**Kick-off: lifted six-passenger electric golf cart**

Resorts and large estates ask us for a cart that carries six people over gravel paths, roots and slow private roads, where their low four-seaters ground. We will build 2,000 a year.

**Use**
- Six adults, 450 kg in all, any one of them up to 90 kg, each with a belt.
- The rear places must convert by hand into a platform for 90 kg of luggage.
- 25 km/h on the level fully laden, 80 km on a charge, and recharged within 10 hours from a 230 V socket.
- A fully laden stop at 0.5 g.
- Roof and windshield. Outdoors all year, −10 to 40 °C, in rain and strong sun.

**Limits**
- At most 4,100 mm long, 1,450 mm wide and 2,300 mm high, to suit the customers' sheds.
- At most 800 kg empty, for their trailers.
- Turns within 13 m between kerbs.
- At least 120 mm of ground clearance with the suspension fully compressed, and at least 50 mm of travel at every wheel.

**Must fit**
- The customers' stock of spare wheels: 23 x 10-14 tyres on 14 x 7 rims, four 1/2-20 studs on a 101.6 mm circle.

**Cost and works**
- Build cost no more than €7,000, with tooling spread over five years.
- We are a small-vehicle builder with a good frame shop. We have no press tools for body steel and no budget for them, and we have no sewing room.

Please come back with a layout, the sums behind it and a plain list of what is still unproven.

The designer's answer:

**What the numbers ask for**

Laden, the cart weighs up to 800 + 450 kg. I design for 720 kg empty, so 1,170 kg laden. Potholes count as 3 g on the frame. Three limits pull against each other: six seats want length, the 13 m turn wants a short wheelbase, and 80 km of range wants battery mass.

**Six people on a short wheelbase**

Benches need a pitch of 885 mm. With three forward-facing rows, the third row's feet land on the rear axle. Moving the axle back one pitch makes the wheelbase 3,425 mm, and at 28° of lock the turn grows to about 15 m. So the third bench faces backwards, back to back with the second, and its riders' feet rest on a step behind the axle. The wheelbase stays at 2,540 mm.

The rear cushion sits in a 4 mm aluminium pan on two M10 pivots. Turned over, the pan is the luggage platform.

**Energy within 800 kg**

Rolling and air drag at 25 km/h come to about 275 N. Over 80 km that is 6.1 kWh at the tyres, or some 8.7 kWh from the battery at 70 % efficiency. Lead-acid at 35 Wh/kg would weigh 250 kg and bring the cart to about 875 kg. A 72 V, 165 Ah lithium battery holds 11.9 kWh and weighs 95 kg.

It stands on the floor under the middle bench, low and between the axles. The seat bars leave 320 mm and the battery is 300 mm, so it lifts straight out once the bench is off.

The floor is 4 mm aluminium: 21 kg, where steel of that thickness would weigh 62 kg.

**A frame that steps round the front tyres**

Two 80 x 50 x 3 rails run under the floor. With 500 kg at mid-wheelbase, more than the four forward-facing riders and the battery weigh, each sees 4.9 kN x 2.54 m / 4 / 2 = 1.56 kNm. On 15.7 cm³ that is about 100 MPa, and 300 MPa at 3 g. S235 would yield, so the rails are S355.

At full lock the tyre's rear inner corner swings in to about 220 mm from the centre line, while the rails' outer faces are at 295 mm. The rails therefore stop at a cross member. Two nose beams, with outer faces at 180 mm, carry on to the suspension tower, and gussets above and below the member lead their bending across to the rails. At the rear the rails rise, which leaves 362 mm between swingarm and frame for the dampers.

**Front wheels that steer and still clear the ground**

Double wishbones need a second pair of arms and pivots. I use one lower arm and a coil strut per side, under a tower of welded plates. The single pivot takes all of an arm's brake moment, so its polyurethane bush is only 6.5 mm thick. The rack's end balls lie within 10 mm of the arm pivots' axes, so a bump hardly steers the wheels.

The rack moves 56.5 mm each way on a 121 mm steering arm: arcsin(56.5/121) = 28°.

**A rear axle on one bent tube**

Independent rear wheels would need jointed half-shafts. A bought 14.2 : 1 transaxle with a 5 kW motor is cheaper, and rides on a swingarm bent from one 45 x 6 tube. At 350 kg a wheel, each leg sees 3.43 kN x 480 x 205 / 685 = 493 Nm. On 6.36 cm³ that is 78 MPa, and 233 MPa at 3 g. S235 has nothing left there, so this too is S355, with a keel under each leg for the body's roll.

**Stopping**

A 0.5 g stop takes 5.7 kN. Weight shifts forward, and the rear tyres would then carry less than that, so rear brakes alone would skid. All four wheels get discs and calipers. The handbrake pulls the rear pair by cable.

**Body and seats without press tools or sewing**

Stock tube is sawn or bent, and plate is laser-cut and folded. The frames are welded in jigs and powder-coated. This asks for one thickness per plate, straight runs between bends and holes clear of them. Where a bolt would crush a tube, a sleeve is welded in. Where a frame stands on plastic, steel spacers carry the clamping load.

Most body panels are PP or ASA injection mouldings with even walls of 3 to 4 mm and draft along the pull. The canopy is 2.8 m long, and a closed mould that size doesn't fit the cost aim. It is thermoformed in ASA over a one-sided mould, with at least 3° of draft. It is fixed at its crown. Against the aluminium frame its far bolts move 1,117 mm x 72 x 10⁻⁶ x 40 K = 3.2 mm, and 15 mm holes round M8 bolts allow 3.5 mm. That leaves 0.3 mm for hole errors and more heat, so the rails need slots, not drawn yet.

Cushions are moulded foam. Their vinyl-coated covers are formed over that shape and bonded, with the seams pressed in. All three rows share one backrest.

Hubs are forged and machined, brake discs cast, and spindles turned from 42CrMo4.

**What we buy**

Wheels, transaxle, motor, rack, dampers, calipers, bearings, ball joints, battery, electrics, lamps, glass, belts and fasteners are bought.

**Order of assembly**

1. Weld and coat the chassis.
2. Fit lower arms, rack, struts, knuckles and hubs, then the rear axle with its dampers, then the brakes.
3. Fit the electrical units, floor, lower front body, pedals and lower steering shaft.
4. Lower the windshield frame with dash and column on to that shaft, then add cowl and brush guard.
5. Add seat frames, rear body, battery, seats and belts.
6. Fit step, roof and wheels. Bleed the brakes, align and test.

**Check against the brief**

- Size: met, at 3,660 x 1,310 x 2,090 mm within 4,100 x 1,450 x 2,300 mm.
- Mass: to be checked. 720 kg leaves 80 kg for the stronger belt frames, the transverse bar and the resized swingarm.
- Turn: met, 2 x (2.54 m / sin 28° + 0.24 m from kingpin to the tyre's outer edge) gives about 11.3 m of the 13 m allowed.
- Clearance: not shown. The rack's motor is 196 mm up and drops about 60 mm, leaving 136 mm. The swingarm keels keep about 143 mm. Both assume a 287 mm tyre radius. The squash of laden tyres on full bump must come from their maker; if it takes over 16 mm more, the front bump travel must be cut, where 25 mm are to spare, as the pinion's housing hangs as low as the motor. Over 23 mm, the keels must be shallower too. The transverse bar and the resized swingarm must still be checked against the 120 mm.
- Travel: met. The rear has 95 x 480/685 = 67 mm, the front at least 75 mm; 50 mm is asked.
- Wheels: met for the studs, four 1/2-20 on 101.6 mm. The customers must tell us their rims' bore and offset: the model assumes 62 mm and −10 mm.
- Recharge: met above freezing, 165 Ah / 20 A = 8¼ hours against 10. Below 0 °C lithium cells mustn't be charged, so the battery needs a heater, not specified yet, and its warm-up time added.
- Speed: to be tested. 25 km/h needs 3,290 rpm and about 1.9 kW at the tyres.
- Range and 0.5 g stop: to be tested.
- 450 kg of riders: missed. The frame sums above hold against yield, though fatigue at the rails' welds must still be worked out, and bends taken fully laden can crack the swingarm, as below. 90 kg in one place: to be tested.
- Rear places into a platform by hand: met, the pan turns over through 180°. 90 kg on it: to be tested. The estimate is 110 kg.
- Belts: missed. All six places have a three-point belt, but the anchorages are too weak, as below.
- Roof and windshield: met, a 2.8 m canopy and an 870 x 800 mm laminated pane.
- Weather: to be tested, once the canopy's bolts have their slots.
- Cost: not costed. A priced parts list, with tooling over 10,000 carts, must be set beside the €7,000. Stock tube, the bought drive, the one-sided canopy mould and the shared backrest serve it.

Two weak spots remain, and both must be cured. The shoulder-belt hoop is solid 25 mm bar. Its two legs yield at 2 x 1,534 mm³ x 355 MPa / 200 mm = 5.4 kN, or 2.7 kN a belt. That is only about 3 g on a 90 kg rider, and far below the 13.5 kN proof load of car anchorages. The hoops must be braced to the roof posts, and everything from anchor to floor sized for the load of all the riders it holds, at 90 kg each, in a crash at 25 km/h, then proved in a pull test. That adds mass, for which 80 kg are in hand.

And the rear axle has no transverse bar, so roll and side load twist the swingarm: an estimated 235 MPa in a laden 0.3 g bend, still to be tested. Repeated in every bend, that can crack the tube at its welds, where S355 lasts no longer than S235. A transverse bar must take the side load, and the swingarm be sized against fatigue for the roll that is left.

The model that follows has neither the braced hoops and stronger belt frames nor the transverse bar and resized swingarm yet. Both hold up its release, as do the clearance, the cold charge and the slots for the canopy's bolts.

design.py (build123d, millimetres) builds the pieces and their assembly, and ends with product, the parts list, where each made piece names the folder of its shop programs. Part 1 of 5:

FILE: design.py
"""Lifted six-seat electric golf cart. x runs back from the front axle and the driver sits at -y.
Most body panels and bent frames have the cart's own origin, on the ground under the front axle."""
from functools import cache
from math import acos, asin, atan2, copysign, cos, degrees, hypot, pi, radians, sin, tan

from build123d import *

ADD, CUT, KEEP = Mode.ADD, Mode.SUBTRACT, Mode.INTERSECT
UP, DOWN, FRONT, REAR, LEFT, RIGHT = (0, 0, 1), (0, 0, -1), (-1, 0, 0), (1, 0, 0), (0, -1, 0), (0, 1, 0)
SIDES = (-1, 1)
HOME, OVER, ACROSS, ERECT, AHEAD = Pos(), Rot(180, 0, 0), Rot(0, 0, 90), Rot(0, -90, 0), Plane((0, 0, 0), LEFT, FRONT).location


# ---- Features that the pieces share

def shifted(points, d, closed=True):
    """Corners (u, v, radius) moved d to the left of their run."""
    spots, out = [Vector(p[:2]) for p in points], []
    for i, (here, (*_, r)) in enumerate(zip(spots, points)):
        a, b = (here - spots[i - 1]).normalized(), (spots[(i + 1) % len(spots)] - here).normalized()
        if not closed:
            a, b = b if i == 0 else a, a if i == len(spots) - 1 else b
        there = here + Vector(UP).cross(a + b) * (d / (1 + a.dot(b)))
        out.append((there.X, there.Y, r and max(r - d * copysign(1, a.cross(b).Z), 0)))
    return out


def outline(points, r=0, inset=0):
    """A polygon with round corners; a point's third number is its own radius."""
    points = [(*p, r)[:3] for p in points]
    if sum(a[0] * b[1] - a[1] * b[0] for a, b in zip(points, points[1:] + points[:1])) < 0:
        points.reverse()
    points = shifted(points, inset)
    face = Face(Wire.make_polygon([p[:2] for p in points]))
    for u, v, radius in points:
        if radius:
            face = face.fillet_2d(radius, [face.vertices().sort_by_distance((u, v))[0]])
    return face


def rect(u0, u1, v0, v1):
    return [(u0, v0), (u1, v0), (u1, v1), (u0, v1)]


def about_v(half):
    return half + [(-u, v, *r) for u, v, *r in reversed(half)]


def about_u(half):
    return half + [(u, -v, *r) for u, v, *r in reversed(half)]


def folded(line, t, r):
    """The section of a sheet of thickness t that lies left of the line, bent to the inside radius r."""
    turn = [(Vector(b) - Vector(a)).cross(Vector(c) - Vector(b)).Z for a, b, c in zip(line, line[1:], line[2:])]
    face = [(*p, radius) for p, radius in zip(line, [0, *(r + t * (k > 0) for k in turn), 0])]
    return face + shifted(face, t, closed=False)[::-1]


def level(z=0):
    return Plane.XY.offset(z)


def side(y):
    """Sketches in (x, z) that grow toward -y."""
    return Plane.XZ.offset(-y)


def station(x):
    """Sketches in (y, z) that grow toward +x."""
    return Plane.YZ.offset(x)


def aim(point, way):
    return Plane(point, z_dir=way).location


def pad(plane, points, thick, r=0, mode=ADD, both=False):
    extrude(plane * outline(points, r), thick, plane.z_dir, both=both, mode=mode)


def cube(x0, x1, y0, y1, z0, z1, r=0, mode=ADD):
    pad(level(z0), rect(x0, x1, y0, y1), z1 - z0, r, mode)


def spin(points, r=0, at=HOME, mode=ADD):
    """A profile (radius, z) turned about z."""
    add(at * Solid.revolve(Plane.XZ * outline(points, r), 360, Axis.Z), mode=mode)


def rod(d, z0, z1, at=HOME, mode=ADD):
    add(at * Solid.make_cylinder(d / 2, z1 - z0, level(z0)), mode=mode)


def ball(d, at=HOME, mode=ADD):
    add(at * Solid.make_sphere(d / 2), mode=mode)


def drill(places, d, depth, above=0):
    if places:
        add([at * Solid.make_cylinder(d / 2, depth + above, level(-depth)) for at in places], mode=CUT)


def spots(points, z=0):
    return [Pos(u, v, z) for u, v in points]


def block(plane, points, height, draft, r=0, edge=0, w=0, under=None):
    """A drafted block with its top edge rounded, cut down to the solid under; w gives the room inside a wall."""
    with BuildPart() as p:
        add(plane * Solid.extrude_taper(outline(points, r, w / cos(radians(draft))), (0, 0, height - w), draft))
        if under:
            add(under, mode=KEEP)
        if edge:
            edges = [e for f in p.faces() if f.normal_at().dot(plane.z_dir) > sin(radians(draft)) + 0.05 for e in f.edges()]
            fillet([e for e in edges if sum(e.is_same(o) for o in edges) == 1], edge - w)
    return p.part


def pocket(floor, points, depth, draft, r=0, w=0):
    """The tool for a drafted recess with that floor; w gives its bulge inside a wall."""
    grow = depth * tan(radians(draft)) + w * tan(radians(45 - draft / 2))
    mouth = outline([(u, -v, *k) for u, v, *k in points], r, -grow)
    return floor.location * Pos(0, 0, depth - w) * OVER * Solid.extrude_taper(mouth, (0, 0, depth), draft)


def silhouette(points, r=0, w=0):
    """A side view (x, z), right across the cart."""
    return Solid.extrude(side(800) * outline(points, r, w), (0, -1600, 0))


def shell(skin, wall):
    add(skin(0))
    add(skin(wall), mode=CUT)


def gear(module, teeth, z0, z1, at=HOME):
    """Involute teeth at 20 degrees, one of them on +x."""
    pitch = module * teeth / 2
    base = pitch * cos(radians(20))
    def half_tooth(r):
        pressure = acos(base / max(r, base))
        return (pi / 4 - 0.05) * module / pitch + tan(radians(20)) - radians(20) - tan(pressure) + pressure
    flanks = [(r, 2 * pi * k / teeth + s * half_tooth(r)) for k in range(teeth) for s in SIDES for r in [pitch + module * h for h in (-1.25, -0.4, 0.3, 1)][::-s]]
    pad(Plane(at * Pos(0, 0, z0)), [(r * cos(a), r * sin(a)) for r, a in flanks], z1 - z0)


def spline(d, z0, z1, mode=ADD):
    add(Solid.extrude(level(z0) * outline([tuple(at.position)[:2] for at in PolarLocations(d / 2 / cos(pi / 6), 6)]), (0, 0, z1 - z0)), mode=mode)  # a hexagon


def boss(places, height, depth):
    """Bosses along z for 4.8 tapping screws."""
    add([at * Solid.make_cone(5, 5 + height * 0.02, height) for at in places])
    add([at * Solid.make_cone(SMALL_PILOT / 2 + 0.05, SMALL_PILOT / 2 + 0.05 - depth * 0.01, depth) for at in places], mode=CUT)


def box_tube(w, h, wall):
    return {"type": "box", "w": w, "h": h, "wall": wall, "r": wall + 1}


def round_tube(d, wall):
    return {"type": "tube", "d": d, "wall": wall}


def section(stock):
    if "d" in stock:
        return Face(Wire.make_circle(stock["d"] / 2), [Wire.make_circle(stock["d"] / 2 - stock["wall"])] if "wall" in stock else [])
    w, h = stock["w"] / 2, stock["h"] / 2
    outer, inner = (outline(rect(-w, w, -h, h), stock["r"], inset).outer_wire() for inset in (0, stock["wall"]))
    return Face(outer, [inner])


def bar(stock, length):
    """A sawn length along x, about its middle."""
    extrude(Plane.YZ * section(stock), length / 2, REAR, both=True)


def route(points, radius):
    with BuildLine() as line:
        FilletPolyline(*points, radius=radius)
    return line.wire()


def bent(stock, path):
    first, bend = path.order_edges()[:2]
    add(Solid.sweep(Plane(first @ 0, bend.arc_center - bend @ 0, first % 0) * section(stock), path))


def sawn(stock, length, holes=(), d=0):
    with BuildPart() as p:
        bar(stock, length)
        drill(holes, d, 50, 50)
    return p.part


def plate(points, t, r=0, *holes):
    """A flat blank on z = 0; each of holes is (diameter, centres)."""
    with BuildPart() as p:
        pad(level(), points, t, r)
        for d, centres in holes:
            drill(spots(centres, t), d, t)
    return p.part


def paired(points, way=UP):
    """Places on both sides of the cart, the left ones first; a way across is turned outward."""
    return [aim((x, s * y, z), (way[0], s * way[1], way[2])) for s in SIDES for x, y, z in points]


def within(frames, places):
    return [frame * place for frame in frames for place in places]


def behind(places, grip):
    """Where the nuts of these bolts sit."""
    return within(places, [Pos(0, 0, -grip) * OVER])


# ---- Sizes

WHEELBASE, TRACK, TYRE_R = 2540, 950, 287
FLOOR_Z, FLOOR_T, HALF_WIDTH = 505, 4, 590
WALL, PLATE, PILOT, SMALL_PILOT, PIN_HOLE = 3.5, 5, 5, 3.8, 10.5
FORK_PLAY = 0.6  # a welded fork is so much wider than what it takes, for paint and distortion; its bolt draws it shut
RAIL_TUBE, UPRIGHT_TUBE, TUBE_40, TUBE_30, BACK_TUBE = box_tube(50, 80, 3), box_tube(40, 40, 3), box_tube(40, 40, 2), box_tube(30, 30, 2), box_tube(50, 25, 3)
M8_HOLE, M10_HOLE = 14, 16  # for the welded sleeves that keep a bolt from crushing its tube
M8_SLEEVE, M10_SLEEVE = round_tube(M8_HOLE, 2.5), round_tube(M10_HOLE, 2.5)
SPACER_D, SPACER_HOLE = 20, 21  # steel spacers take the bolts' pull where a frame stands on a plastic panel

# Chassis: sections and cross members
RAIL_Y, RAIL_Z, KICK_Z, RAIL_FRONT, RAIL_END = 270, FLOOR_Z - FLOOR_T - 80, 600, 440, 2770
RAIL_SIDE, RAIL_STOCK, RAIL_DRAINS = RAIL_Y + 25, box_tube(80, 50, 3), (RAIL_FRONT + 40, 1950)
RAIL_PATH = route([(RAIL_FRONT, 0, RAIL_Z), (2235, 0, RAIL_Z), (2475, 0, KICK_Z), (RAIL_END, 0, KICK_Z)], 260)
KICK = degrees(atan2(KICK_Z - RAIL_Z, 240))
SEAT_X, SEAT_PITCH = (885, 1235), 885
BEARER_X = (480, *SEAT_X, 1640, *(x + SEAT_PITCH for x in SEAT_X))
BEARER_TOP = FLOOR_Z - FLOOR_T
FOOT_Y, FOOT_T, BATTERY_Y, SILL_SCREW_Y, LEG_Y = 338, 8, 170, 565, 375
NOSE_X, NOSE_Y, NOSE_BOLTS = -105, 155, [(-60, 430), (60, 430)]
DECK_Z, DECK_X, KIT_Y = 972, (2355, 2680), 330
DECK_BAR_Z = DECK_Z - WALL - 20
FRONT_UPRIGHT_FOOT = (RAIL_Z + KICK_Z) / 2 + 40 / cos(radians(KICK))
UPRIGHT_FEET = (FRONT_UPRIGHT_FOOT, KICK_Z + 40)
STEP_BOLTS = [(2585, KICK_Z - 17), (2585, KICK_Z + 17), (2695, KICK_Z)]

KINGPIN_Y, TRAIL, CASTER, INCLINATION = 351, 15, 3, 8
WEB_Y, KNUCKLE_T, FLANGE_Z, BALL_DROP, STEER_ARM = 28, 8, -72, 25, (120, -17)
BALL_Z = FLANGE_Z - BALL_DROP
KNUCKLES = [Pos(0, s * KINGPIN_Y, TYRE_R) * Rot(0, CASTER, 0) * Pos(-TRAIL, 0) for s in SIDES]
CORNERS = [k * Rot(0, 0, 90 - 90 * s) for k, s in zip(KNUCKLES, SIDES)]
KINGPIN = Pos(0, 0, BALL_Z) * Rot(INCLINATION, 0, 0) * Pos(0, 0, -BALL_Z)
STRUTS, LOW_BALLS = within(CORNERS, [KINGPIN]), within(KNUCKLES, [Pos(0, 0, BALL_Z)])
TIE_BALLS = [k * Pos(STEER_ARM[0], s * STEER_ARM[1], BALL_Z) for k, s in zip(KNUCKLES, SIDES)]
NOSE_Z = 785
TOWER_TOP, CUP, CUP_LIP = NOSE_Z - WALL - PLATE, 12.5, 5
STRUT_TOP = (TOWER_TOP - CUP - STRUTS[0].position.Z) / STRUTS[0].z_axis.direction.Z
TOP_BALLS = within(STRUTS, [Pos(0, 0, STRUT_TOP)])
TOWER_X, PIVOT_Y, PIVOT_Z, PIVOT_LENGTH, ARM_PLATE = 10, 145, 230, 102, 8
FORK = PIVOT_LENGTH + FORK_PLAY
ARM_SLEEVE, ARM_BUSH_D, ARM_CORE_D = round_tube(50, 6), 38, 25  # one pivot takes all of an arm's brake moment, so its bush is thin and hard
TOWER_FRONT, TOWER_BACK = TOWER_X - FORK / 2 - PLATE, TOWER_X + FORK / 2 + PLATE
ARM_REACH, ARM_RISE = LOW_BALLS[1].position - (TOWER_X, PIVOT_Y, PIVOT_Z), CUP + ARM_PLATE / 2
ARM_LENGTH = (ARM_REACH.Y ** 2 + ARM_REACH.Z ** 2 - ARM_RISE ** 2) ** 0.5
ARM_DROOP = degrees(atan2(-ARM_REACH.Z, ARM_REACH.Y) + atan2(ARM_RISE, ARM_LENGTH))
ARMS = [Pos(TOWER_X, s * PIVOT_Y, PIVOT_Z) * Rot(0, 0, 90 - 90 * s) * Rot(-ARM_DROOP, 0, 0) for s in SIDES]
CAP_T, FRONT_COIL, REAR_COIL = 5, (87, 10, 175), (87, 11, 215)  # outside diameter, wire, length under the empty cart
CAP_Z = STRUT_TOP - BALL_DROP - CAP_T
FRONT_TRAVEL, REAR_TRAVEL, STRUT_PISTON, DAMPER_PISTON = (-55, 20), (-75, 20), 200, 110  # bump and droop, from where the empty cart rides
BUMP_STOP = 45  # across and long; the end of the stroke squeezes it to half
STRUT_BOLTS, CALIPER_BOLTS, RACK_BOLTS, HORN_Z = [(0, 60), (0, 108)], [(-100, -30), (-100, 30)], [(-95, 320), (95, 320)], 500
# The rack's balls lie by the lower arms' pivots, so that a bump doesn't steer
RACK, RACK_HALF, HOUSING_HALF, STEER_LOCK, PINION_R, RACK_PITCH_LINE = Vector(TIE_BALLS[0].position.X, 0, 223), 142, 62, 540, 6, 8
RACK_RATIO = radians(PINION_R)
RACK_TRAVEL, TIE_LENGTH = RACK_RATIO * STEER_LOCK, (TIE_BALLS[1].position - RACK - (0, RACK_HALF, 0)).length
# Pinion and column are parallel, so that the lower shaft's two joints cancel each other's ripple
COLUMN_LEAN, PINION_Y, YOKE_LENGTH, YOKE_GRIP = Rot(0, 43, 0), -36, 70, 28
COLUMN, PINION = Pos(344, -250, 900) * COLUMN_LEAN, Pos(RACK + (0, PINION_Y, 0)) * COLUMN_LEAN * Pos(-PINION_R - RACK_PITCH_LINE, 0)
LOWER_JOINT = PINION * Pos(0, 0, 65 + YOKE_LENGTH)
COLUMN_WAY, SHAFT_RUN = COLUMN.z_axis.direction, COLUMN.position - LOWER_JOINT.position
CROSS_A = COLUMN_WAY.cross(SHAFT_RUN).normalized()
CROSS_B = SHAFT_RUN.cross(CROSS_A).normalized()
YOKES = [Plane(COLUMN.position, CROSS_A, COLUMN_WAY).location, Plane(LOWER_JOINT.position, CROSS_A, -COLUMN_WAY).location]
PINCH = aim((11, 9.5, YOKE_LENGTH - 12), REAR)

# Wheels, along z outward from the tyre's middle plane: 14 x 7, ET -10, four 1/2-20 studs on 101.6. Hubs and brakes
WHEELS = [Pos(x, s * TRACK / 2, TYRE_R) * Rot(0, lean, 0) * Rot(-90 * s, 0, 0) for x, lean in ((0, CASTER), (WHEELBASE, 0)) for s in SIDES]
STUDS = list(PolarLocations(50.8, 4, 45))
RIM_FACE, HUB_FACE, FLANGE_BACK, SPIGOT_D = -10, -15, -27, 62
WEB_FACE = KINGPIN_Y + WEB_Y + KNUCKLE_T - TRACK / 2
BEARING_Z, BEARING_D, BEARING_W, SEAL_D, SEAL_W = (-70, -25), 47, 15, 30, 8
HUB_END, SPINDLE_NUT_Z = BEARING_Z[0] - SEAL_W - 2, BEARING_Z[1] + BEARING_W + 3
SPLIT_PIN = Plane((0, 0, SPINDLE_NUT_Z + 10.5), RIGHT, REAR).location

SWING_PIVOT, SWING_Z, SWING_END, SWING_TUBE = Vector(2060, 0, 335), 215, 2745, round_tube(45, 6)
PIVOT_T, SLEEVE_TUBE, BUSH_D, CORE_D, KEEL_T = 6, round_tube(50, 3), 44, 16, 10
SWING_KNEE = Vector(2340, 0, SWING_Z)
SWING_RUN = [SWING_PIVOT + (SWING_KNEE - SWING_PIVOT).normalized() * 15, SWING_KNEE, Vector(SWING_END, 0, SWING_Z)]
SWING_PATH = route([p - (0, RAIL_Y, 0) for p in SWING_RUN] + [p + (0, RAIL_Y, 0) for p in SWING_RUN[::-1]], 100)
SEAT_PLATE_Z, AXLE_BOLTS = SWING_Z + 22.5, [(x, y) for x in (-42, 42) for y in (-34, 34)]
DAMPER_Y, EYE_RISE, EYE_WIDTH, EYE_T = 140, 32, 32, 3
EYE_FORK = EYE_WIDTH + 0.4  # for paint and the scatter of its two bends; its bolt draws it shut
DAMPER_LENGTH = KICK_Z - SEAT_PLATE_Z - 2 * EYE_RISE
DAMPERS = [Pos(SWING_END, s * DAMPER_Y, SEAT_PLATE_Z + EYE_RISE) for s in SIDES]
AXLE, FIRST_STAGE, FINAL_STAGE, STAGE_ANGLES = Pos(WHEELBASE, 0, TYRE_R), (1.5, 17, 64), (2.5, 18, 68), (118, 170)  # module, teeth, teeth: 14.2 to 1
GEAR_CASE = Pos(0, 30) * Rot(90, 0, 0)
COUNTER_AT = GEAR_CASE * Pos(Vector(FINAL_STAGE[0] * sum(FINAL_STAGE[1:]) / 2, 0).rotate(Axis.Z, STAGE_ANGLES[0]))
MOTOR_AT = COUNTER_AT * Pos(Vector(FIRST_STAGE[0] * sum(FIRST_STAGE[1:]) / 2, 0).rotate(Axis.Z, STAGE_ANGLES[1]))
MOTOR_BOLTS = [at * Pos(0, 0, 12) for at in PolarLocations(98, 4, 45)]

# Pedals
PEDAL_Y, PEDAL_X, PEDAL_Z, PEDAL_SWING, PEDAL_WIDTH = (-210, -80), 560, 478, 26, 30
PEDALS = [Pos(PEDAL_X, y, PEDAL_Z) * Rot(90, 0, 0) for y in PEDAL_Y]
PEDAL_FORK, PEDAL_MID, PEDAL_BOSS, PEDAL_BUSH = PEDAL_WIDTH + FORK_PLAY, -PEDAL_WIDTH / 2, round_tube(25, 3), 20
PEDAL_STOP, STOP_ANGLE = 30, -130
STOP_PIN = tuple(Vector(PEDAL_STOP, 0).rotate(Axis.Z, STOP_ANGLE))[:2]
PUSH_Z, NOSE_R = -53, 10  # the pedal's nose swings as far past plumb as it starts before it, and so stays on the rod's axis
PUSH_STROKE = -2 * PUSH_Z * tan(radians(PEDAL_SWING / 2))
PUSH_X, CYLINDER_X, PUSH_LENGTH = NOSE_R - PUSH_STROKE / 2, 66, 102
PUSHER = Pos(PUSH_X, PUSH_Z, PEDAL_MID) * Rot(0, 90, 0)
PUSHERS = within(PEDALS, [PUSHER])
CYLINDER_BOLTS = [(105, PUSH_Z - 27), (165, PUSH_Z + 27)]
RESERVOIR = (110, 15)
TREAD = Pos(-58, 212, PEDAL_MID) * Rot(0, 0, -48) * Rot(-90, 0, 0)

TOE = Plane((443, 0, FLOOR_Z + WALL), RIGHT, (cos(radians(32)), 0, sin(radians(32))))
NOSE_PLAN = about_u([(-152, 190, 500), (-108, 445, 200), (45, HALF_WIDTH + 10, 300), (520, HALF_WIDTH + 10, 0)])
COWL_PLAN = about_u([(-108, 250, 90), (-45, 430, 180), (90, 505, 300), (400, 510, 0)])
COWL_DRAFT, COWL_WALL, LIP = 8, 4, 16
COWL_SCREWS = paired([(-117, 232, NOSE_Z + COWL_WALL), (215, 516, NOSE_Z + COWL_WALL)])
NOSE_SCREWS = paired([(TOWER_X - 15, 190, NOSE_Z)])
LAMP_WINDOW = [(284, 826), (292, 902), (462, 952), (458, 890), (422, 848)]
LAMP_SCREWS = paired([(-35, 385, NOSE_Z - WALL), (0, 425, NOSE_Z - WALL)], DOWN)
GRILLE = Pos(-108, 0, NOSE_Z) * Rot(0, COWL_DRAFT, 0) * AHEAD
GRILLE_BOSSES = spots([(u, v) for u in (-155, 155) for v in (38, 150)])
GRILLE_SCREWS = within([GRILLE], behind(GRILLE_BOSSES, COWL_WALL))
LOWER_GRILLE, LOWER_GRILLE_DEPTH = Plane((TOWER_FRONT, 0, 0), LEFT, FRONT).location, 85
LOWER_GRILLE_SCREWS = [(-75, 515), (75, 515)]
GUARD_X, GUARD_Z, GUARD_Y, BOW_Y, BOW_DROP, TIE_Z = -255, 725, 120, 300, 135, 520
GUARD_TOP, GUARD_TUBE, BOW_TUBE, TIE_ROD = round_tube(32, 2), round_tube(25, 2), round_tube(20, 1.5), {"type": "round", "d": 14}
GUARD_PATH = route([(x, y, 0) for x, y in about_u([(-120, 500), (GUARD_X, 365)])], 80)
UPRIGHT_PATH = route([(GUARD_X, 0, GUARD_Z), (GUARD_X, 0, 432), (NOSE_X - PLATE, 0, 432)], 60)
BOW_PATH = route([(0, y, z) for y, z in about_v([(BOW_Y, 0), (BOW_Y, -BOW_DROP)])], 60)
BOW = Pos(GUARD_X, 0, GUARD_Z) * Rot(0, -degrees(asin(22.5 / BOW_DROP)), 0)

POST_Y, SCREEN_BARS, PANE = 440, (50, 850), (870, 800)
SCREEN = Pos(192, 0, 1115) * Rot(0, 20, 0) * AHEAD
LEG_PATH = route([TOE.from_local_coords((0, 190, 15)), TOE.from_local_coords((0, 385, 15)), SCREEN.position, (SCREEN * Pos(0, 935)).position], 90)
LEG_BOLTS = [TOE.location * Pos(0, v, 30) for v in (215, 275)]
DASH_BAR_X, DASH_BAR_Z = 360, 985
DASH_BAR_PATH = route([(x, y, DASH_BAR_Z) for x, y in about_u([(205, POST_Y - 30), (DASH_BAR_X, POST_Y - 30)])], 90)
COLUMN_BOLTS = [aim((DASH_BAR_X, COLUMN.position.Y + y, DASH_BAR_Z - 40), DOWN) for y in (-35, 35)]
DASH_SCREWS = [aim((DASH_BAR_X + 15 + WALL, y, DASH_BAR_Z), REAR) for y in (-90, 270)]
KEY = Plane((440, -90, 835), RIGHT, REAR).location
WIPER = SCREEN * Pos(200, SCREEN_BARS[1] + 35)
WIPER_SCREWS = [SCREEN * Pos(u, SCREEN_BARS[1], -19) * OVER for u in (130, 160)]
MIRROR_V, CENTRE_MIRROR_SCREWS = (365, 405), [SCREEN * Pos(u, SCREEN_BARS[1], -19) * OVER for u in (-40, 40)]
MIRROR_SCREWS = [SCREEN * aim((-s * (POST_Y + 19), v, 0), (-s, 0, 0)) for s in SIDES for v in MIRROR_V]
PANEL_SCREWS = behind(spots([(0, -27), (0, 27)]), WALL)

# Seats
LEAN, SEAT_Y, STAY_Y, BACK_BARS = 7, 265, 330, (-26, 130, 400)
BACKS = [Pos(x, 0, z) * Rot(0, 0, turn) * Rot(0, LEAN, 0) * AHEAD
         for x, z, turn in ((1425, 1050, 0), (2285, 1088, 0), (2492, 1195, 180))]
SEAT_BOARD_T, CATCH_D = 12, 20
TRAY_X, TRAY_Z, TRAY_DEPTH, TRAY_PLAN = 1087, (812, 777), 40, rect(-242, 242, -520, 520)

BENCH, VINYL = (TRAY_PLAN[2][0] + 3, TRAY_PLAN[2][1] + 2, 128), 1  # half depth, half width, height
TRAYS = [Pos(TRAY_X + k * SEAT_PITCH, 0, z + TRAY_DEPTH) for k, z in enumerate(TRAY_Z)]
SEAT_SCREW_Y, SEAT_BAR_HALF, BAR_HALF, BACK_BAR_HALF = 470, 510, 505, STAY_Y + 15
SEAT_SCREWS = [paired([(x + k * SEAT_PITCH, SEAT_SCREW_Y, z) for x in SEAT_X]) for k, z in enumerate(TRAY_Z)]

LEG_LENGTHS = [z - WALL - 30 - FLOOR_Z - FOOT_T for z in TRAY_Z]
CHEEK_T = 6
BACK_PLAN = about_v([(465, 0, 70), (480, 200, 400), (430, 450, 400), (392, 600, 72), (138, 600, 72), (108, 425, 30)])
SHELL_DEPTH, SHELL_WALL, BOARD_T = 21, 3, 18
BACK_SCREWS = [(s * 250, v) for s in SIDES for v in BACK_BARS[1:]]
SHELL_SCREWS = [(s * u, v) for s in SIDES for u, v in ((SEAT_Y, 540), (395, 320))]
HOOP_HEIGHTS, ANCHOR_DROP, BELT_Y, BUCKLE_Y = (690, 690, 555), 65, 28, 440
ARM_PIVOT, ARM_SWING, ARM_STOP, ARM_T, ADAPTER_T = (46, 135), 140, 22, 10, 8  # raised, an armrest leans past upright on its stop
ADAPTERS = [back * Plane((u, 0, 0), (0, 0, 1), (-1, 0, 0)).location for back in BACKS[:2] for u in (BAR_HALF + ADAPTER_T, -BAR_HALF)]
ARMRESTS = [at * Pos(*ARM_PIVOT, z) for at, z in zip(ADAPTERS, (-ARM_T - 0.7, ADAPTER_T + 0.7) * 2)]
PEDESTAL_FACE = Pos(833, 0, FLOOR_Z) * Rot(0, 1, 0) * AHEAD
PEDESTAL_PLAN, LEDGE_Z, LEDGE = about_u([(PEDESTAL_FACE.position.X, 533, 45), (1400, 533, 0)]), 792, 6
DIRECTION_SWITCH = PEDESTAL_FACE * Pos(10, 220)
HANDBRAKE_Y, HANDBRAKE_BOLTS = 95, [(u, v) for u in (-30, 30) for v in (-12, 72)]
HANDBRAKE = PEDESTAL_FACE * Pos(-HANDBRAKE_Y, 180)
HANDBRAKE_BRACKET = HANDBRAKE * Plane((0, 0, -WALL), RIGHT, DOWN).location
HANDBRAKE_PIVOT = Pos(790, HANDBRAKE_Y, 700) * Rot(90, 0, 0)

TUB_X, TUB_Y = (1680, 2730), 532
TUB_SIDES = [Pos(0, s * TUB_Y, FLOOR_Z) * Rot(s, 0, 0) * Pos(0, 0, -FLOOR_Z) for s in SIDES]
QUARTER_SCREWS = [(1740, 720), (2060, 720), (2372, 875), (2640, 925)]
CHARGE_SOCKET = Pos(TUB_X[0], 0, FLOOR_Z) * Rot(0, 1, 0) * Plane((0, -335, 120), LEFT, FRONT).location
TAIL_LAMPS = [Pos(TUB_X[1], 0, FLOOR_Z) * Rot(0, -1, 0) * Plane((0, s * 425, 385), RIGHT, REAR).location for s in SIDES]
DECK_FRONT, HATCH_HALF, HATCH_V = 2223, 330, (TRAY_Z[1] - FLOOR_Z + 2, 420)
HATCH = Pos(DECK_FRONT, 0, FLOOR_Z) * Rot(0, 1, 0) * AHEAD
HATCH_SCREWS = [(s * (HATCH_HALF + 16), v) for s in SIDES for v in (HATCH_V[0] + 25, HATCH_V[1] - 15)]
HATCH_NUTS, HATCH_GAP = within([HATCH], spots(HATCH_SCREWS)), 1
KIT_TUBE, KIT_BAR_X, KIT_X, REAR_POST_X = box_tube(30, 60, 3), (2630, 2938), (2290, 2960), 2394
BASE_Z = DECK_Z + 120 + WALL
REAR_ARM_Y, REAR_ARM_SCREW_Y, REAR_ARM_POSTS, STRIP_T, ARM_BOSS = 525, (476, 528), ((2550, 1243), (2895, 1322)), 8, {"type": "round", "d": 18}
REAR_ARM_SCREWS = paired([(x, y, BASE_Z + STRIP_T) for x in KIT_BAR_X for y in REAR_ARM_SCREW_Y])
ARM_SCREW_RUN = Vector(REAR_ARM_POSTS[1]) - Vector(REAR_ARM_POSTS[0])
ARM_TOPS = [Pos(REAR_ARM_POSTS[0][0], s * REAR_ARM_Y, REAR_ARM_POSTS[0][1] - 12) * Rot(0, -degrees(atan2(ARM_SCREW_RUN.Y, ARM_SCREW_RUN.X)), 0) for s in SIDES]
ARM_TOP_SCREWS = paired([(x, 23.81, 0) for x in (0, ARM_SCREW_RUN.length)], RIGHT)
FLIP_X, FLIP_HALF, FLIP_DEPTH, PAN_T, PAN_RIM = 2950, 450, 335, 4, 44
EAR_Y = FLIP_HALF + 0.5
REAR_BENCH = (140, FLIP_HALF - 9, 100)
FLIP = Pos(FLIP_X, 0, BASE_Z + PAN_RIM / 2)
STEP_Z, STEP_BAR_X, STEP_HALF, GRAB_X, GRAB_Y = 600, range(2990, 3231, 80), 430, 3355, 181
STEP_Y = RAIL_SIDE + FORK_PLAY
STEP_SCREWS = paired([(x, 390, STEP_Z) for x in STEP_BAR_X[::3]])
GRAB_TUBE, GRAB_FOOT = box_tube(30, 30, 3), 445  # the foot under the step
GRAB_PATH = route([(0, y, z) for y, z in about_v([(GRAB_Y, GRAB_FOOT), (GRAB_Y, 1505)])], 95)

ROOF_Z, GUTTER, ROOF_WALL, ROOF_TUBE = 1945, 65, 3, box_tube(25, 50, 2)
ROOF_RAIL_Y, ROOF_RAIL_Z, ROOF_RAIL_X = POST_Y + 27.5, ROOF_Z + GUTTER - ROOF_WALL - 25, (465, 2960)
ROOF_BAR_X, ROOF_BOLT_X, CROWN = (1737, 2320, 2920), (620, 1350, 2100, 2850), 138
POST_BOLT_Z, POST_TOP = ROOF_RAIL_Z - 10, ROOF_RAIL_Z + 14
ROOF_PLAN = about_u([(277, 150, 700), (385, 570, 180), (3088, 570, 150), (3110, 200, 900)])
REAR_POST_PATH = route([(0, KIT_Y, DECK_Z + 60), (0, KIT_Y, 1320), (0, POST_Y, 1570), (0, POST_Y, POST_TOP)], 90)
SOUNDBAR_SCREWS = [aim((ROOF_BAR_X[1] - 16.5, s * 220, ROOF_RAIL_Z), FRONT) for s in SIDES]

# Electrics. Each unit on the control plate is (across, up, width, height, depth)
CONTROL = Plane((DECK_X[0] - 23, 0, 790), LEFT, FRONT).location
UNITS = {"controller": (200, 10, 200, 180, 70), "contactor": (-20, -30, 70, 90, 60), "fuse": (-20, 80, 150, 70, 45),
         "charger": (-255, 45, 260, 160, 70), "converter": (-255, -85, 200, 80, 60), "buzzer": (355, 70, 40, 40, 30)}
TERMINALS = {"controller": ("+", "-", "U", "V", "W", "signals"), "contactor": ("in", "out", "coil"), "fuse": ("in", "charger", "key", "converter", "main"),
             "charger": ("+", "-", "interlock", "mains"), "converter": ("+", "-", "enable", "12 V"), "buzzer": ("plug",)}
UNIT_SCREWS = [(u + s * (w / 2 + 8), v) for u, v, w, *_ in UNITS.values() for s in SIDES]
BATTERY_X = (BEARER_X[4] + 25, BEARER_X[5] - 25)
BATTERY_HALF, BATTERY_TOP, BATTERY_BOLT_X = 490, 725, (BATTERY_X[0] + 18, BATTERY_X[1] - 18)
BATTERY_POLES = paired([(BATTERY_X[1] - 40, 60, BATTERY_TOP - 30)], REAR)
FLOOR_HOLE, DECK_HOLE, EARTH = (980, 45), (145, 0), (-90, -105)
HARNESS_Y, CLIP_REACH = 120, 26
HOSE_TIES, HOSE_Y, HOSE_Z = (220, 130), NOSE_Y + 29, 400  # each front brake hose is tied along a nose beam, and has 400 free from there to its caliper
CLIPS = [Pos(BEARER_X[k], HARNESS_Y, BEARER_TOP - 40) for k in (5, 3, 2, 1)]


def on_line(a, b, z):
    return a + (b - a) * ((z - a.Z) / (b.Z - a.Z))


def on_post(z, y=0):
    """The front roof post's centre line, which leans with the backrest."""
    return on_line(*((BACKS[0] * Pos(-y, v, -40)).position for v in (0, 100)), z)


def front_post_path(s):
    tail = TRAY_Z[0] - WALL - 45
    return route([(SEAT_X[0] - 15, s * STAY_Y, tail), on_post(tail, s * STAY_Y), on_post(1560, s * STAY_Y), on_post(1790, s * POST_Y), on_post(POST_TOP, s * POST_Y)], 90)


def hoop_path(height):
    foot, top = BACK_BARS[2] + BACK_TUBE["w"] / 2, height - 62.5
    return Wire([Edge.make_line((-50, foot), (-50, top)), Edge.make_three_point_arc((-50, top), (0, top + 50), (50, top)), Edge.make_line((50, top), (50, foot))])


POST_BOLT_X = (on_line(SCREEN.position, LEG_PATH @ 1, POST_BOLT_Z).X, on_post(POST_BOLT_Z).X, REAR_POST_X)


# ---- Chassis

def make_rail():
    with BuildPart() as p:
        bent(RAIL_STOCK, RAIL_PATH)
        drill([aim((x, 25, z), RIGHT) for x, z in STEP_BOLTS], M10_HOLE, 50)
        drill([Pos(x, 0, RAIL_Z - 40) * OVER for x in RAIL_DRAINS], 10, 3)
    return p.part


def make_rail_sleeve():
    return sawn(M10_SLEEVE, RAIL_TUBE["w"])


def make_bearer_sleeve():
    return sawn(M8_SLEEVE, TUBE_40["h"])


def make_post_sleeve():
    return sawn(M8_SLEEVE, TUBE_30["h"])


def make_runner_sleeve():
    return sawn(M8_SLEEVE, KIT_TUBE["h"])


def make_front_member():
    return sawn(RAIL_TUBE, 2 * RAIL_SIDE)


def make_nose_beam():
    return sawn(RAIL_TUBE, RAIL_FRONT - 50 - NOSE_X - PLATE)


def make_nose_gusset():
    """Over and under the front member, it leads a nose beam's bending across to the rail"""
    front, back, land = RAIL_FRONT - 140, BEARER_X[0] - 25, 17
    return plate([(front, NOSE_Y - land), (RAIL_FRONT - 8, NOSE_Y - land), (back, RAIL_Y - land), (back, RAIL_Y + land), (RAIL_FRONT - 42, RAIL_Y + land), (front, NOSE_Y + land)], PLATE, 8)


def make_bearer():
    with BuildPart() as p:
        bar(TUBE_40, 2 * HALF_WIDTH - 10)
        drill(spots([(s * FOOT_Y, 0) for s in SIDES], 20), M8_HOLE, 40)
        drill(spots([(s * SILL_SCREW_Y, 0) for s in SIDES], 20), PILOT, 2)
        drill([Pos(HARNESS_Y + CLIP_REACH, 0, -20) * OVER], PILOT, 2)
    return p.part


def make_bulkhead():
    with BuildPart() as p:
        leg = [(60, 280, 20), (PIVOT_Y - 30, PIVOT_Z - 28, 20), (PIVOT_Y + 32, PIVOT_Z - 28, 20), (PIVOT_Y + 32, RAIL_Z - 40), (NOSE_Y - 25, RAIL_Z - 40)]
        pad(level(), about_v([*leg, (NOSE_Y - 25, 500, 30), (200, 700, 60), (300, 748, 15), (300, TOWER_TOP)]), PLATE)
        pad(level(), about_v([(85, 560), (140, 725)]), PLATE, 20, CUT)
        for d, centres in ((12.5, [(s * PIVOT_Y, PIVOT_Z) for s in SIDES]), (9, [*RACK_BOLTS, (0, HORN_Z)]), (6.6, LOWER_GRILLE_SCREWS)):
            drill(spots(centres, PLATE), d, PLATE)
    return p.part


def make_tower_web():
    """It closes the two bulkheads to a box, from the nose beam down to the lower arm's pivot."""
    return plate(rect(TOWER_X - FORK / 2, TOWER_X + FORK / 2, PIVOT_Z + 32, RAIL_Z - 40), PLATE)


def toe_point(v, out=0):
    point = TOE.from_local_coords((0, v, out))
    return point.X, point.Z


def toe_at(z, out=0):
    return on_line(*(TOE.from_local_coords((0, v, out)) for v in (0, 100)), z).X, z


def make_cowl_plate():
    with BuildPart() as p:
        pad(side(0), folded([toe_point(190, -WALL), toe_at(NOSE_Z - WALL, -WALL), (-80, NOSE_Z - WALL)], PLATE, 7), 475, both=True)
        for s in SIDES:
            pad(level(700), [(-90, s * 350), (100, s * 350, 30), (170, s * 480), (-90, s * 480)], 100, mode=CUT)
        cube(85, 205, -250, 250, 700, 800, 30, CUT)
        pad(TOE.offset(-20), rect(-235, -135, 150, 312), 20, 20, CUT)
        drill([Pos(at.position.X, at.position.Y, NOSE_Z) for at in TOP_BALLS], 13, 10)
        drill(NOSE_SCREWS, 6.6, 10)
        drill(within([Pos(0, s * POST_Y) for s in SIDES], LEG_BOLTS), 9, 45)
    return p.part


def make_gusset():
    """It arches over the tyre at full lock and full bump."""
    with BuildPart() as p:
        pad(level(), [(130, TOWER_TOP), (130, 680, 30), (262, 595, 150), (385, 392, 20), (455, 392, 5), (455, 455, 5), (390, 505, 60), (305, 635, 100), (230, 700, 40), (230, TOWER_TOP)], PLATE)
        pad(level(), [(160, 750), (160, 700), (205, 672), (205, 750)], PLATE, 8, CUT)
    return p.part


def make_nose_plate():
    return plate(rect(-NOSE_Y - 32, NOSE_Y + 32, RAIL_Z - 47, RAIL_Z + 47), PLATE, 6, (11, NOSE_BOLTS))


def make_pedal_plate():
    front, back = BEARER_X[0] + 20 - PEDAL_X, BEARER_X[1] - 20 - PEDAL_X
    return plate([(front, 20), (front, -42, 10), (85, PUSH_Z - 44, 20), (200, PUSH_Z - 44, 20), (back, -12), (back, 20)], PLATE, 0, (PIN_HOLE, [(0, 0)]), (9, [STOP_PIN, *CYLINDER_BOLTS]))


def make_pedal_ear():
    """The second cheek of a pedal's fork."""
    front = BEARER_X[0] + 20 - PEDAL_X
    return plate([(front, 20), (front, -16), (-22, -42, 14), (20, -16, 15), (20, 20, 10)], PLATE, 0, (PIN_HOLE, [(0, 0)]), (9, [STOP_PIN]))


def clevis(gap, rise, d, width, t):
    """A U on its back at z = 0, with a pin hole along y."""
    with BuildPart() as p:
        pad(station(0), folded([(-gap / 2 - t, rise + 20), (-gap / 2 - t, 0), (gap / 2 + t, 0), (gap / 2 + t, rise + 20)], t, t), width / 2, both=True)
        add(silhouette(about_v([(width / 2, 0), (width / 2, rise + round(1.4 * d), 16)])), mode=KEEP)
        drill([aim((0, 0, rise), RIGHT)], d, gap, gap)
    return p.part


def make_pivot_bracket():
    return clevis(FORK, RAIL_Z - 40 - SWING_PIVOT.Z, 12.5, 60, PIVOT_T)


def make_damper_bracket():
    return clevis(EYE_FORK, EYE_RISE, PIN_HOLE, 36, EYE_T)


def make_damper_member():
    return sawn(UPRIGHT_TUBE, 2 * RAIL_Y - 50)


def make_front_upright():
    with BuildPart() as p:
        bar(UPRIGHT_TUBE, 2 * (DECK_BAR_Z - 20 - FRONT_UPRIGHT_FOOT))
        split(bisect_by=Plane((0, 0, 0), z_dir=(cos(radians(KICK)), 0, sin(radians(KICK)))))
    return p.part


def make_rear_upright():
    return sawn(UPRIGHT_TUBE, DECK_BAR_Z - 20 - UPRIGHT_FEET[1])


def make_deck_bar():
    return sawn(TUBE_40, 1000, spots([(s * KIT_Y, 0) for s in SIDES]), M8_HOLE)


def make_control_plate():
    return plate(rect(-410, 410, -130, 130), 3, 6, (6.6, [*UNIT_SCREWS, EARTH]))  # masked from paint round the earth screw; it keeps the tyres' spray off the units


def make_battery_bar():
    return sawn(TUBE_40, BEARER_X[5] - BEARER_X[4] - 40, spots([(x - sum(BATTERY_X) / 2, 0) for x in BATTERY_BOLT_X]), M8_HOLE)


# ---- Running gear

def make_lower_arm():
    root, x = ARM_SLEEVE["d"] / 2, ARM_REACH.X
    with BuildPart() as p:
        pad(level(), [(-45, root), (45, root), (45, root + 20, 30), (x + 24, ARM_LENGTH + 24, 18), (x - 24, ARM_LENGTH + 24, 18), (-45, root + 20, 30)], ARM_PLATE)
        drill([Pos(x, ARM_LENGTH, ARM_PLATE)], 13, ARM_PLATE)
    return p.part


def make_arm_sleeve():
    return sawn(ARM_SLEEVE, PIVOT_LENGTH - 8)


def make_pivot_sleeve():
    return sawn(SLEEVE_TUBE, PIVOT_LENGTH - 8)


def make_right_knuckle():
    with BuildPart() as p:
        pad(station(0), folded([(-50, FLANGE_Z), (WEB_Y + KNUCKLE_T, FLANGE_Z), (WEB_Y + KNUCKLE_T, 130)], KNUCKLE_T, 10), 150, both=True)
        web = [(-45, -80), (-45, -48), (TRAIL - 120, -48, 12), (TRAIL - 120, 48, 12), (-45, 48, 15), (-45, 128, 12), (45, 128, 12), (45, -80)]
        foot = [(-45, 60), (-45, -5, 10), (-15, -26, 20), (STEER_ARM[0] + 20, -38, 16), (STEER_ARM[0] + 20, 3, 16), (45, WEB_Y - 16, 4), (45, 60)]
        add(Solid.extrude(side(WEB_Y + 15) * outline(web), (0, -25, 0)) + Solid.extrude(level(-80) * outline(foot), (0, 0, 25)), mode=KEEP)
        drill(spots([(0, 0), STEER_ARM], FLANGE_Z + KNUCKLE_T), 12.5, KNUCKLE_T)
        drill([aim((x, WEB_Y + 15, z), RIGHT) for x, z in STRUT_BOLTS], 13.5, 20)
        drill([aim((TRAIL + u, WEB_Y + 15, v), RIGHT) for u, v in CALIPER_BOLTS], 11, 20)
        drill([aim((TRAIL, WEB_Y + 15, 0), RIGHT)], 25.3, 20)
    return p.part


def make_left_knuckle():
    return make_right_knuckle().mirror(Plane.XZ)


def make_knuckle_rib():
    foot = FLANGE_Z + KNUCKLE_T
    return plate([(WEB_Y, foot + 12), (WEB_Y - 12, foot), (WEB_Y - 33, foot), (WEB_Y - 43, 0, 60), (WEB_Y - 43, 85, 30), (WEB_Y - 10, 120, 5), (WEB_Y, 120)], PLATE)


SPINDLE_END, SPINDLE_STEP = 12, BEARING_Z[1] + BEARING_W - 0.5
SPINDLE_PROFILE = [(8.8, SPINDLE_END), (10, SPINDLE_END - 1.2), (10, SPINDLE_STEP), (11.99, SPINDLE_STEP), (12.49, SPINDLE_STEP - 0.5), (12.49, BEARING_Z[0]),
                   (SEAL_D / 2, BEARING_Z[0]), (SEAL_D / 2, HUB_END - 1), (20, HUB_END - 4), (20, WEB_FACE), (12.5, WEB_FACE), (12.5, WEB_FACE - KNUCKLE_T - 4), (11.5, WEB_FACE - KNUCKLE_T - 5)]


def make_spindle():
    with BuildPart() as p:
        spin([(0, SPINDLE_END), *SPINDLE_PROFILE, (0, SPINDLE_PROFILE[-1][1])])  # M20 x 1.5; journal for two 32005 bearings, land for a 30 x 47 x 8 seal
        drill([SPLIT_PIN], 4, 12, 12)
    return p.part


HUB_OUTSIDE = [(SPIGOT_D / 2 - 1, 0), (SPIGOT_D / 2, -1), (SPIGOT_D / 2, HUB_FACE), (63, HUB_FACE), (64, HUB_FACE - 1), (64, FLANGE_BACK), (36, FLANGE_BACK), (31, FLANGE_BACK - 5), (31, HUB_END + 1), (30, HUB_END)]
CUP_SEAT = BEARING_D / 2 - 0.02
HUB_INSIDE = [(24, 0), (CUP_SEAT, -0.5), (CUP_SEAT, BEARING_Z[1]), (20.5, BEARING_Z[1]), (20.5, BEARING_Z[0] + BEARING_W), (CUP_SEAT, BEARING_Z[0] + BEARING_W), (CUP_SEAT, HUB_END + 0.5), (24, HUB_END)]


def make_hub():
    with BuildPart() as p:
        spin(HUB_OUTSIDE + HUB_INSIDE[::-1])
        drill(STUDS, 13, 30)
    return p.part


DISC_OUTSIDE = [(71, RIM_FACE), (72, RIM_FACE - 1), (72, -50), (110, -50), (110, -56)]
DISC_INSIDE = [(66, -56), (66, HUB_FACE), (SPIGOT_D / 2 + 0.1, HUB_FACE), (SPIGOT_D / 2 + 0.1, RIM_FACE)]


def make_brake_disc():
    with BuildPart() as p:
        spin(DISC_OUTSIDE + DISC_INSIDE)
        drill(STUDS, 13.5, 20)
    return p.part

def coil(outer, wire, length):
    with BuildPart() as p:
        spin(rect(outer / 2 - wire, outer / 2, 0, length))
    return p.part


def make_front_spring():
    return coil(*FRONT_COIL)


def make_rear_spring():
    return coil(*REAR_COIL)

CAP_PROFILE = [(31, -6), (32, -5), (32, 0), (45, 0), (45, CAP_T)]


def make_spring_cap():
    with BuildPart() as p:
        spin([(6.25, -6), *CAP_PROFILE, (6.25, CAP_T)])
    return p.part


def make_swingarm():
    with BuildPart() as p:
        bent(SWING_TUBE, SWING_PATH)
        drill([aim(SWING_PIVOT, RIGHT)], SLEEVE_TUBE["d"], 300, 300)
    return p.part


def make_swingarm_keel():
    """Under each leg, and deepest at the axle seat, where the body's roll bends the leg most."""
    fall = (SWING_KNEE - SWING_PIVOT).normalized()
    start, end = SWING_KNEE - fall * 80, SWING_KNEE + (300, 0, 0)
    top = shifted([(start.X, start.Z, 0), (SWING_KNEE.X, SWING_Z, 100), (end.X, SWING_Z, 0)], -SWING_TUBE["d"] / 2, closed=False)
    (x0, z0, _), _, (x1, z1, _) = top
    return plate([*top, (x1, z1 - 6), (WHEELBASE - 20, z1 - 40, 100), (WHEELBASE - 90, z1 - 40, 200), (SWING_KNEE.X - 20, z1 - 16, 100), (x0 - 2, z0 - 5)], KEEL_T)


def make_axle_seat():
    return plate(rect(-60, 60, -50, 50), 10, 8, (11, AXLE_BOLTS))


# ---- Floor and pedals

def pedal_openings():
    """For the pedals' arms and the brake fluid's cap."""
    for y in PEDAL_Y:
        cube(PEDAL_X - 52, PEDAL_X + 40, y - 1, y + PEDAL_WIDTH + 1, 0, FLOOR_T, 4, CUT)
    u, v = PEDAL_X + RESERVOIR[0], PEDAL_Y[0] + RESERVOIR[1]
    cube(u - 18, u + 18, v - 18, v + 18, 0, FLOOR_T, 12, CUT)


def make_floor():
    with BuildPart() as p:
        cube(BEARER_X[0] - 25, BEARER_X[5] + 20, 5 - HALF_WIDTH, HALF_WIDTH - 5, 0, FLOOR_T, 5)
        drill(paired([(x, FOOT_Y, FLOOR_T) for x in BEARER_X if x != BEARER_X[3]] + [(x, BATTERY_Y, FLOOR_T) for x in BATTERY_BOLT_X]), 9, FLOOR_T)
        drill(paired([(x, SILL_SCREW_Y, FLOOR_T) for x in BEARER_X]), 7, FLOOR_T)
        drill(spots([FLOOR_HOLE], FLOOR_T), 40, FLOOR_T)
        pedal_openings()
    return p.part


def sill(bearers, length, holes=()):
    """A channel about its middle, with its web at y = 0."""
    with BuildPart() as p:
        pad(station(0), folded([(-25, 422), (0, 422), (0, FLOOR_Z + 2), (-42, FLOOR_Z + 2)], 2, 2), length / 2, both=True)
        drill(spots([(x - (bearers[0] + bearers[-1]) / 2, SILL_SCREW_Y - HALF_WIDTH) for x in bearers], FLOOR_Z + 2), 7, 2)
        drill(holes, 8, 2)
    return p.part


def make_front_sill():
    return sill(BEARER_X[:4], 1230)


def make_rear_sill():
    return sill(BEARER_X[4:], 536, [aim((s * 211, 0, 442), RIGHT) for s in SIDES])


def make_front_mat():
    with BuildPart() as p:
        cube(502, 830, -545, 545, 0, 3, 10)
        pedal_openings()
    return p.part


def make_rear_mat():
    return plate(rect(1262, 1668, -545, 545), 3, 10)


def stop_slot(radius, start, sweep, t, pin=13):
    """The curved slot in which a stop pin, or a stop screw's head, runs."""
    play = degrees(0.17 / radius)
    with BuildSketch() as slot:
        SlotArc(Edge.make_circle(radius, start_angle=start + play, end_angle=start + sweep - play), pin + 0.5)
    extrude(slot.sketch, t, UP, mode=CUT)


def make_pedal_arm():
    with BuildPart() as p:
        top = [(TREAD * Pos(u, 0)).position for u in (12, -12)]
        nose = [(-24, PUSH_Z - NOSE_R, 10), (PUSH_X, PUSH_Z - NOSE_R, NOSE_R), (PUSH_X, -36, 8), (23, -16, 20)]
        pad(level(), [*nose, (23, 20, 40), (0, 110, 80), *((k.X, k.Y) for k in top), (-32, 100, 60), (-23, 20, 25), (-47, -2, 12), (-43, -33, 20)], 8)
        drill([Pos(0, 0, 8)], PEDAL_BOSS["d"], 8)
        stop_slot(PEDAL_STOP, STOP_ANGLE - PEDAL_SWING, PEDAL_SWING, 8, M8_HOLE)
    return p.part


def make_pedal_boss():
    return sawn(PEDAL_BOSS, PEDAL_WIDTH - 2, [ERECT], PEDAL_BUSH)


def make_stop_sleeve():
    return sawn(M8_SLEEVE, PEDAL_WIDTH)


def make_pedal_tread():
    return plate(rect(-35, 35, -40, 40), PLATE, 10)


def make_pedal_pad():
    return plate(rect(-35, 35, -40, 40), 3, 10)


PUSH_PROFILE = [(4.35, PUSH_LENGTH), (4.85, PUSH_LENGTH - 0.5), (4.85, 10), (8, 10), (8, 4), (12, 4), (12, 0)]


def make_push_rod():
    with BuildPart() as p:
        spin([(0, PUSH_LENGTH), *PUSH_PROFILE, (0, 0)])
    return p.part


PEDAL_COIL = (24, 2.5, CYLINDER_X - PUSH_X - 4)


def make_pedal_spring():
    return coil(*PEDAL_COIL)


# ---- Front body

@cache
def underbody_skin(w):
    """Bumper, wheel flares, front deck and toe board."""
    view = [(-300, 300), (-300, 778), (*toe_at(842), 50), toe_at(300)]
    with BuildPart() as p:
        add(block(level(400), NOSE_PLAN, 500, 1.2, edge=14, w=w, under=silhouette(view, w=w)))
        add(pocket(level(NOSE_Z), shifted([(*k, 0)[:3] for k in COWL_PLAN], LIP + 2), 100, 3, w=w), mode=CUT)
        add(block(level(400), rect(435, 500, -545, 545), FLOOR_Z + WALL - 400 - w, 0.6) if w == 0 else block(level(400), rect(420, 520, -570, 570), FLOOR_Z - 400, 0.6))
    return p.part


def underbody_outside():
    """With a seam at each end of the bumper."""
    seams = [pocket(level(680), rect(-200, -60, s * 455 - 1.5, s * 455 + 1.5), 140, 0.6) - underbody_skin(1) for s in SIDES]
    return underbody_skin(0) - seams


def make_underbody():
    with BuildPart() as p:
        add(underbody_outside())
        add(underbody_skin(WALL), mode=CUT)
        add(silhouette([(-300, 380), (-300, 690), (-108, 692, 60), (-20, 760, 120), (152, 765, 60), (325, 422), (441, 422), (443, FLOOR_Z), (560, FLOOR_Z), (560, 380)]), mode=CUT)
        add(block(level(600), rect(245, 345, -245, -138), 250, 1, 25), mode=CUT)
        for at in TOP_BALLS:
            add(Solid.make_cone(21, 20, 20, level(NOSE_Z - 10)).moved(Pos(at.position.X, at.position.Y)), mode=CUT)
        drill(within([Pos(0, s * POST_Y) for s in SIDES], LEG_BOLTS), SPACER_HOLE, 45)
        drill(paired([(BEARER_X[0], FOOT_Y, FLOOR_Z + WALL)]), 9, 45)
        drill(spots([DECK_HOLE], NOSE_Z), 25, 10)
        drill(NOSE_SCREWS, 6.6, 10)
        drill(LAMP_SCREWS, 5.5, 10)
        boss(within(COWL_SCREWS, [Pos(0, 0, -COWL_WALL - 12)]), 11, 13)
    return p.part


def crowned(line, crown, w):
    """All that lies under a side view (x, z, radius) which falls away to the sides on the radius crown."""
    axis = line[0][1] - crown
    face = outline([*line, (line[-1][0], axis + 100), (line[0][0], axis + 100)], 0, w)
    return Solid.revolve((Plane.XZ * face).rotate(Axis((0, 0, axis), REAR), -20), 40, Axis((0, 0, axis), REAR))


@cache
def cowl_body(w):
    hood = about_u([(-108, 232, 62), (400, 385, 0)])
    with BuildPart() as p:
        add(block(level(NOSE_Z), COWL_PLAN, 340, COWL_DRAFT, edge=36, w=w, under=crowned([(-200, 895), (-20, 985, 500), (450, 1100)], 5000, w)))
        add(block(level(NOSE_Z), hood, 380, COWL_DRAFT, edge=28, w=w, under=crowned([(-200, 945), (20, 1036, 700), (450, 1130)], 2500, w)))
    return p.part


@cache
def cowl_skin():
    """The cowl's outside, with its lip; it ends at the windshield legs, and runs on between them."""
    leg = LEG_PATH.order_edges()[2]
    legs = Plane(leg @ 0.5, RIGHT, Vector(RIGHT).cross(leg % 0.5))
    with BuildPart() as p:
        add(cowl_body(0))
        add(block(level(NOSE_Z), shifted(COWL_PLAN, LIP), COWL_WALL, 3))
        split(bisect_by=legs.offset(16), keep=Keep.BOTTOM)
        for s in SIDES:
            pad(legs.offset(-17), [(s * 422, -300), (s * 380, 300), (s * 600, 300), (s * 600, -300)], 60, mode=CUT)
    return p.part


def lamp_window(s, grow=0):
    return pocket(Plane((100, 0, 0), LEFT, FRONT), [(-s * y, z) for y, z in LAMP_WINDOW], 270, 1, 8, grow)


def make_cowl():
    with BuildPart() as p:
        add(cowl_skin())
        add([cowl_body(COWL_WALL), *(lamp_window(s) for s in SIDES)], mode=CUT)
        drill(COWL_SCREWS, 5.5, 10)
        drill(GRILLE_SCREWS, 5.5, 6, 1)
    return p.part


@cache
def grille_skin(w):
    with BuildPart() as p:
        pad(level(-10), about_v([(218, 20), (204, 168)]), 13 - w, 12)
        for k in range(5):
            add(block(level(-10), rect(2.5 * k - 208, 208 - 2.5 * k, 27 + 28 * k, 49 + 28 * k), 30, 6, 8, 4, w))
        for u in (-125, 0, 125):
            add(block(level(-10), rect(u - 9, u + 9, 32, 156), 24, 6, 7, 0, w))
    return p.part


def make_grille():
    with BuildPart() as p:
        shell(grille_skin, 3)
        boss(GRILLE_BOSSES, 18, 17)
    return p.part


@cache
def lower_grille_skin(w):
    with BuildPart() as p:
        add(block(level(), about_v([(130, 470), (245, 715)]), LOWER_GRILLE_DEPTH, 4, 25, 10, w))
        for u, v in LOWER_GRILLE_SCREWS:
            add(pocket(level(3), rect(u - 13, u + 13, v - 17, v + 17), LOWER_GRILLE_DEPTH + 10, 2, 8, w), mode=CUT)
    return p.part


def make_lower_grille():
    with BuildPart() as p:
        shell(lower_grille_skin, 3)
        for k in range(4):
            pad(level(LOWER_GRILLE_DEPTH - 10), rect(-125 - 15 * k, 125 + 15 * k, 555 + 36 * k, 573 + 36 * k), 20, 6, CUT)
        drill(spots(LOWER_GRILLE_SCREWS, 3), 6.6, 3)
    return p.part

def make_guard_top():
    with BuildPart() as p:
        bent(GUARD_TOP, GUARD_PATH.trim(0.5, 1))
        mirror(about=Plane.XZ)
        drill(spots([(GUARD_X, s * GUARD_Y) for s in SIDES]), GUARD_TUBE["d"], 20)
        drill([Pos(0, s * BOW_Y, -GUARD_Z) * BOW for s in SIDES], BOW_TUBE["d"], 20)
    return p.part
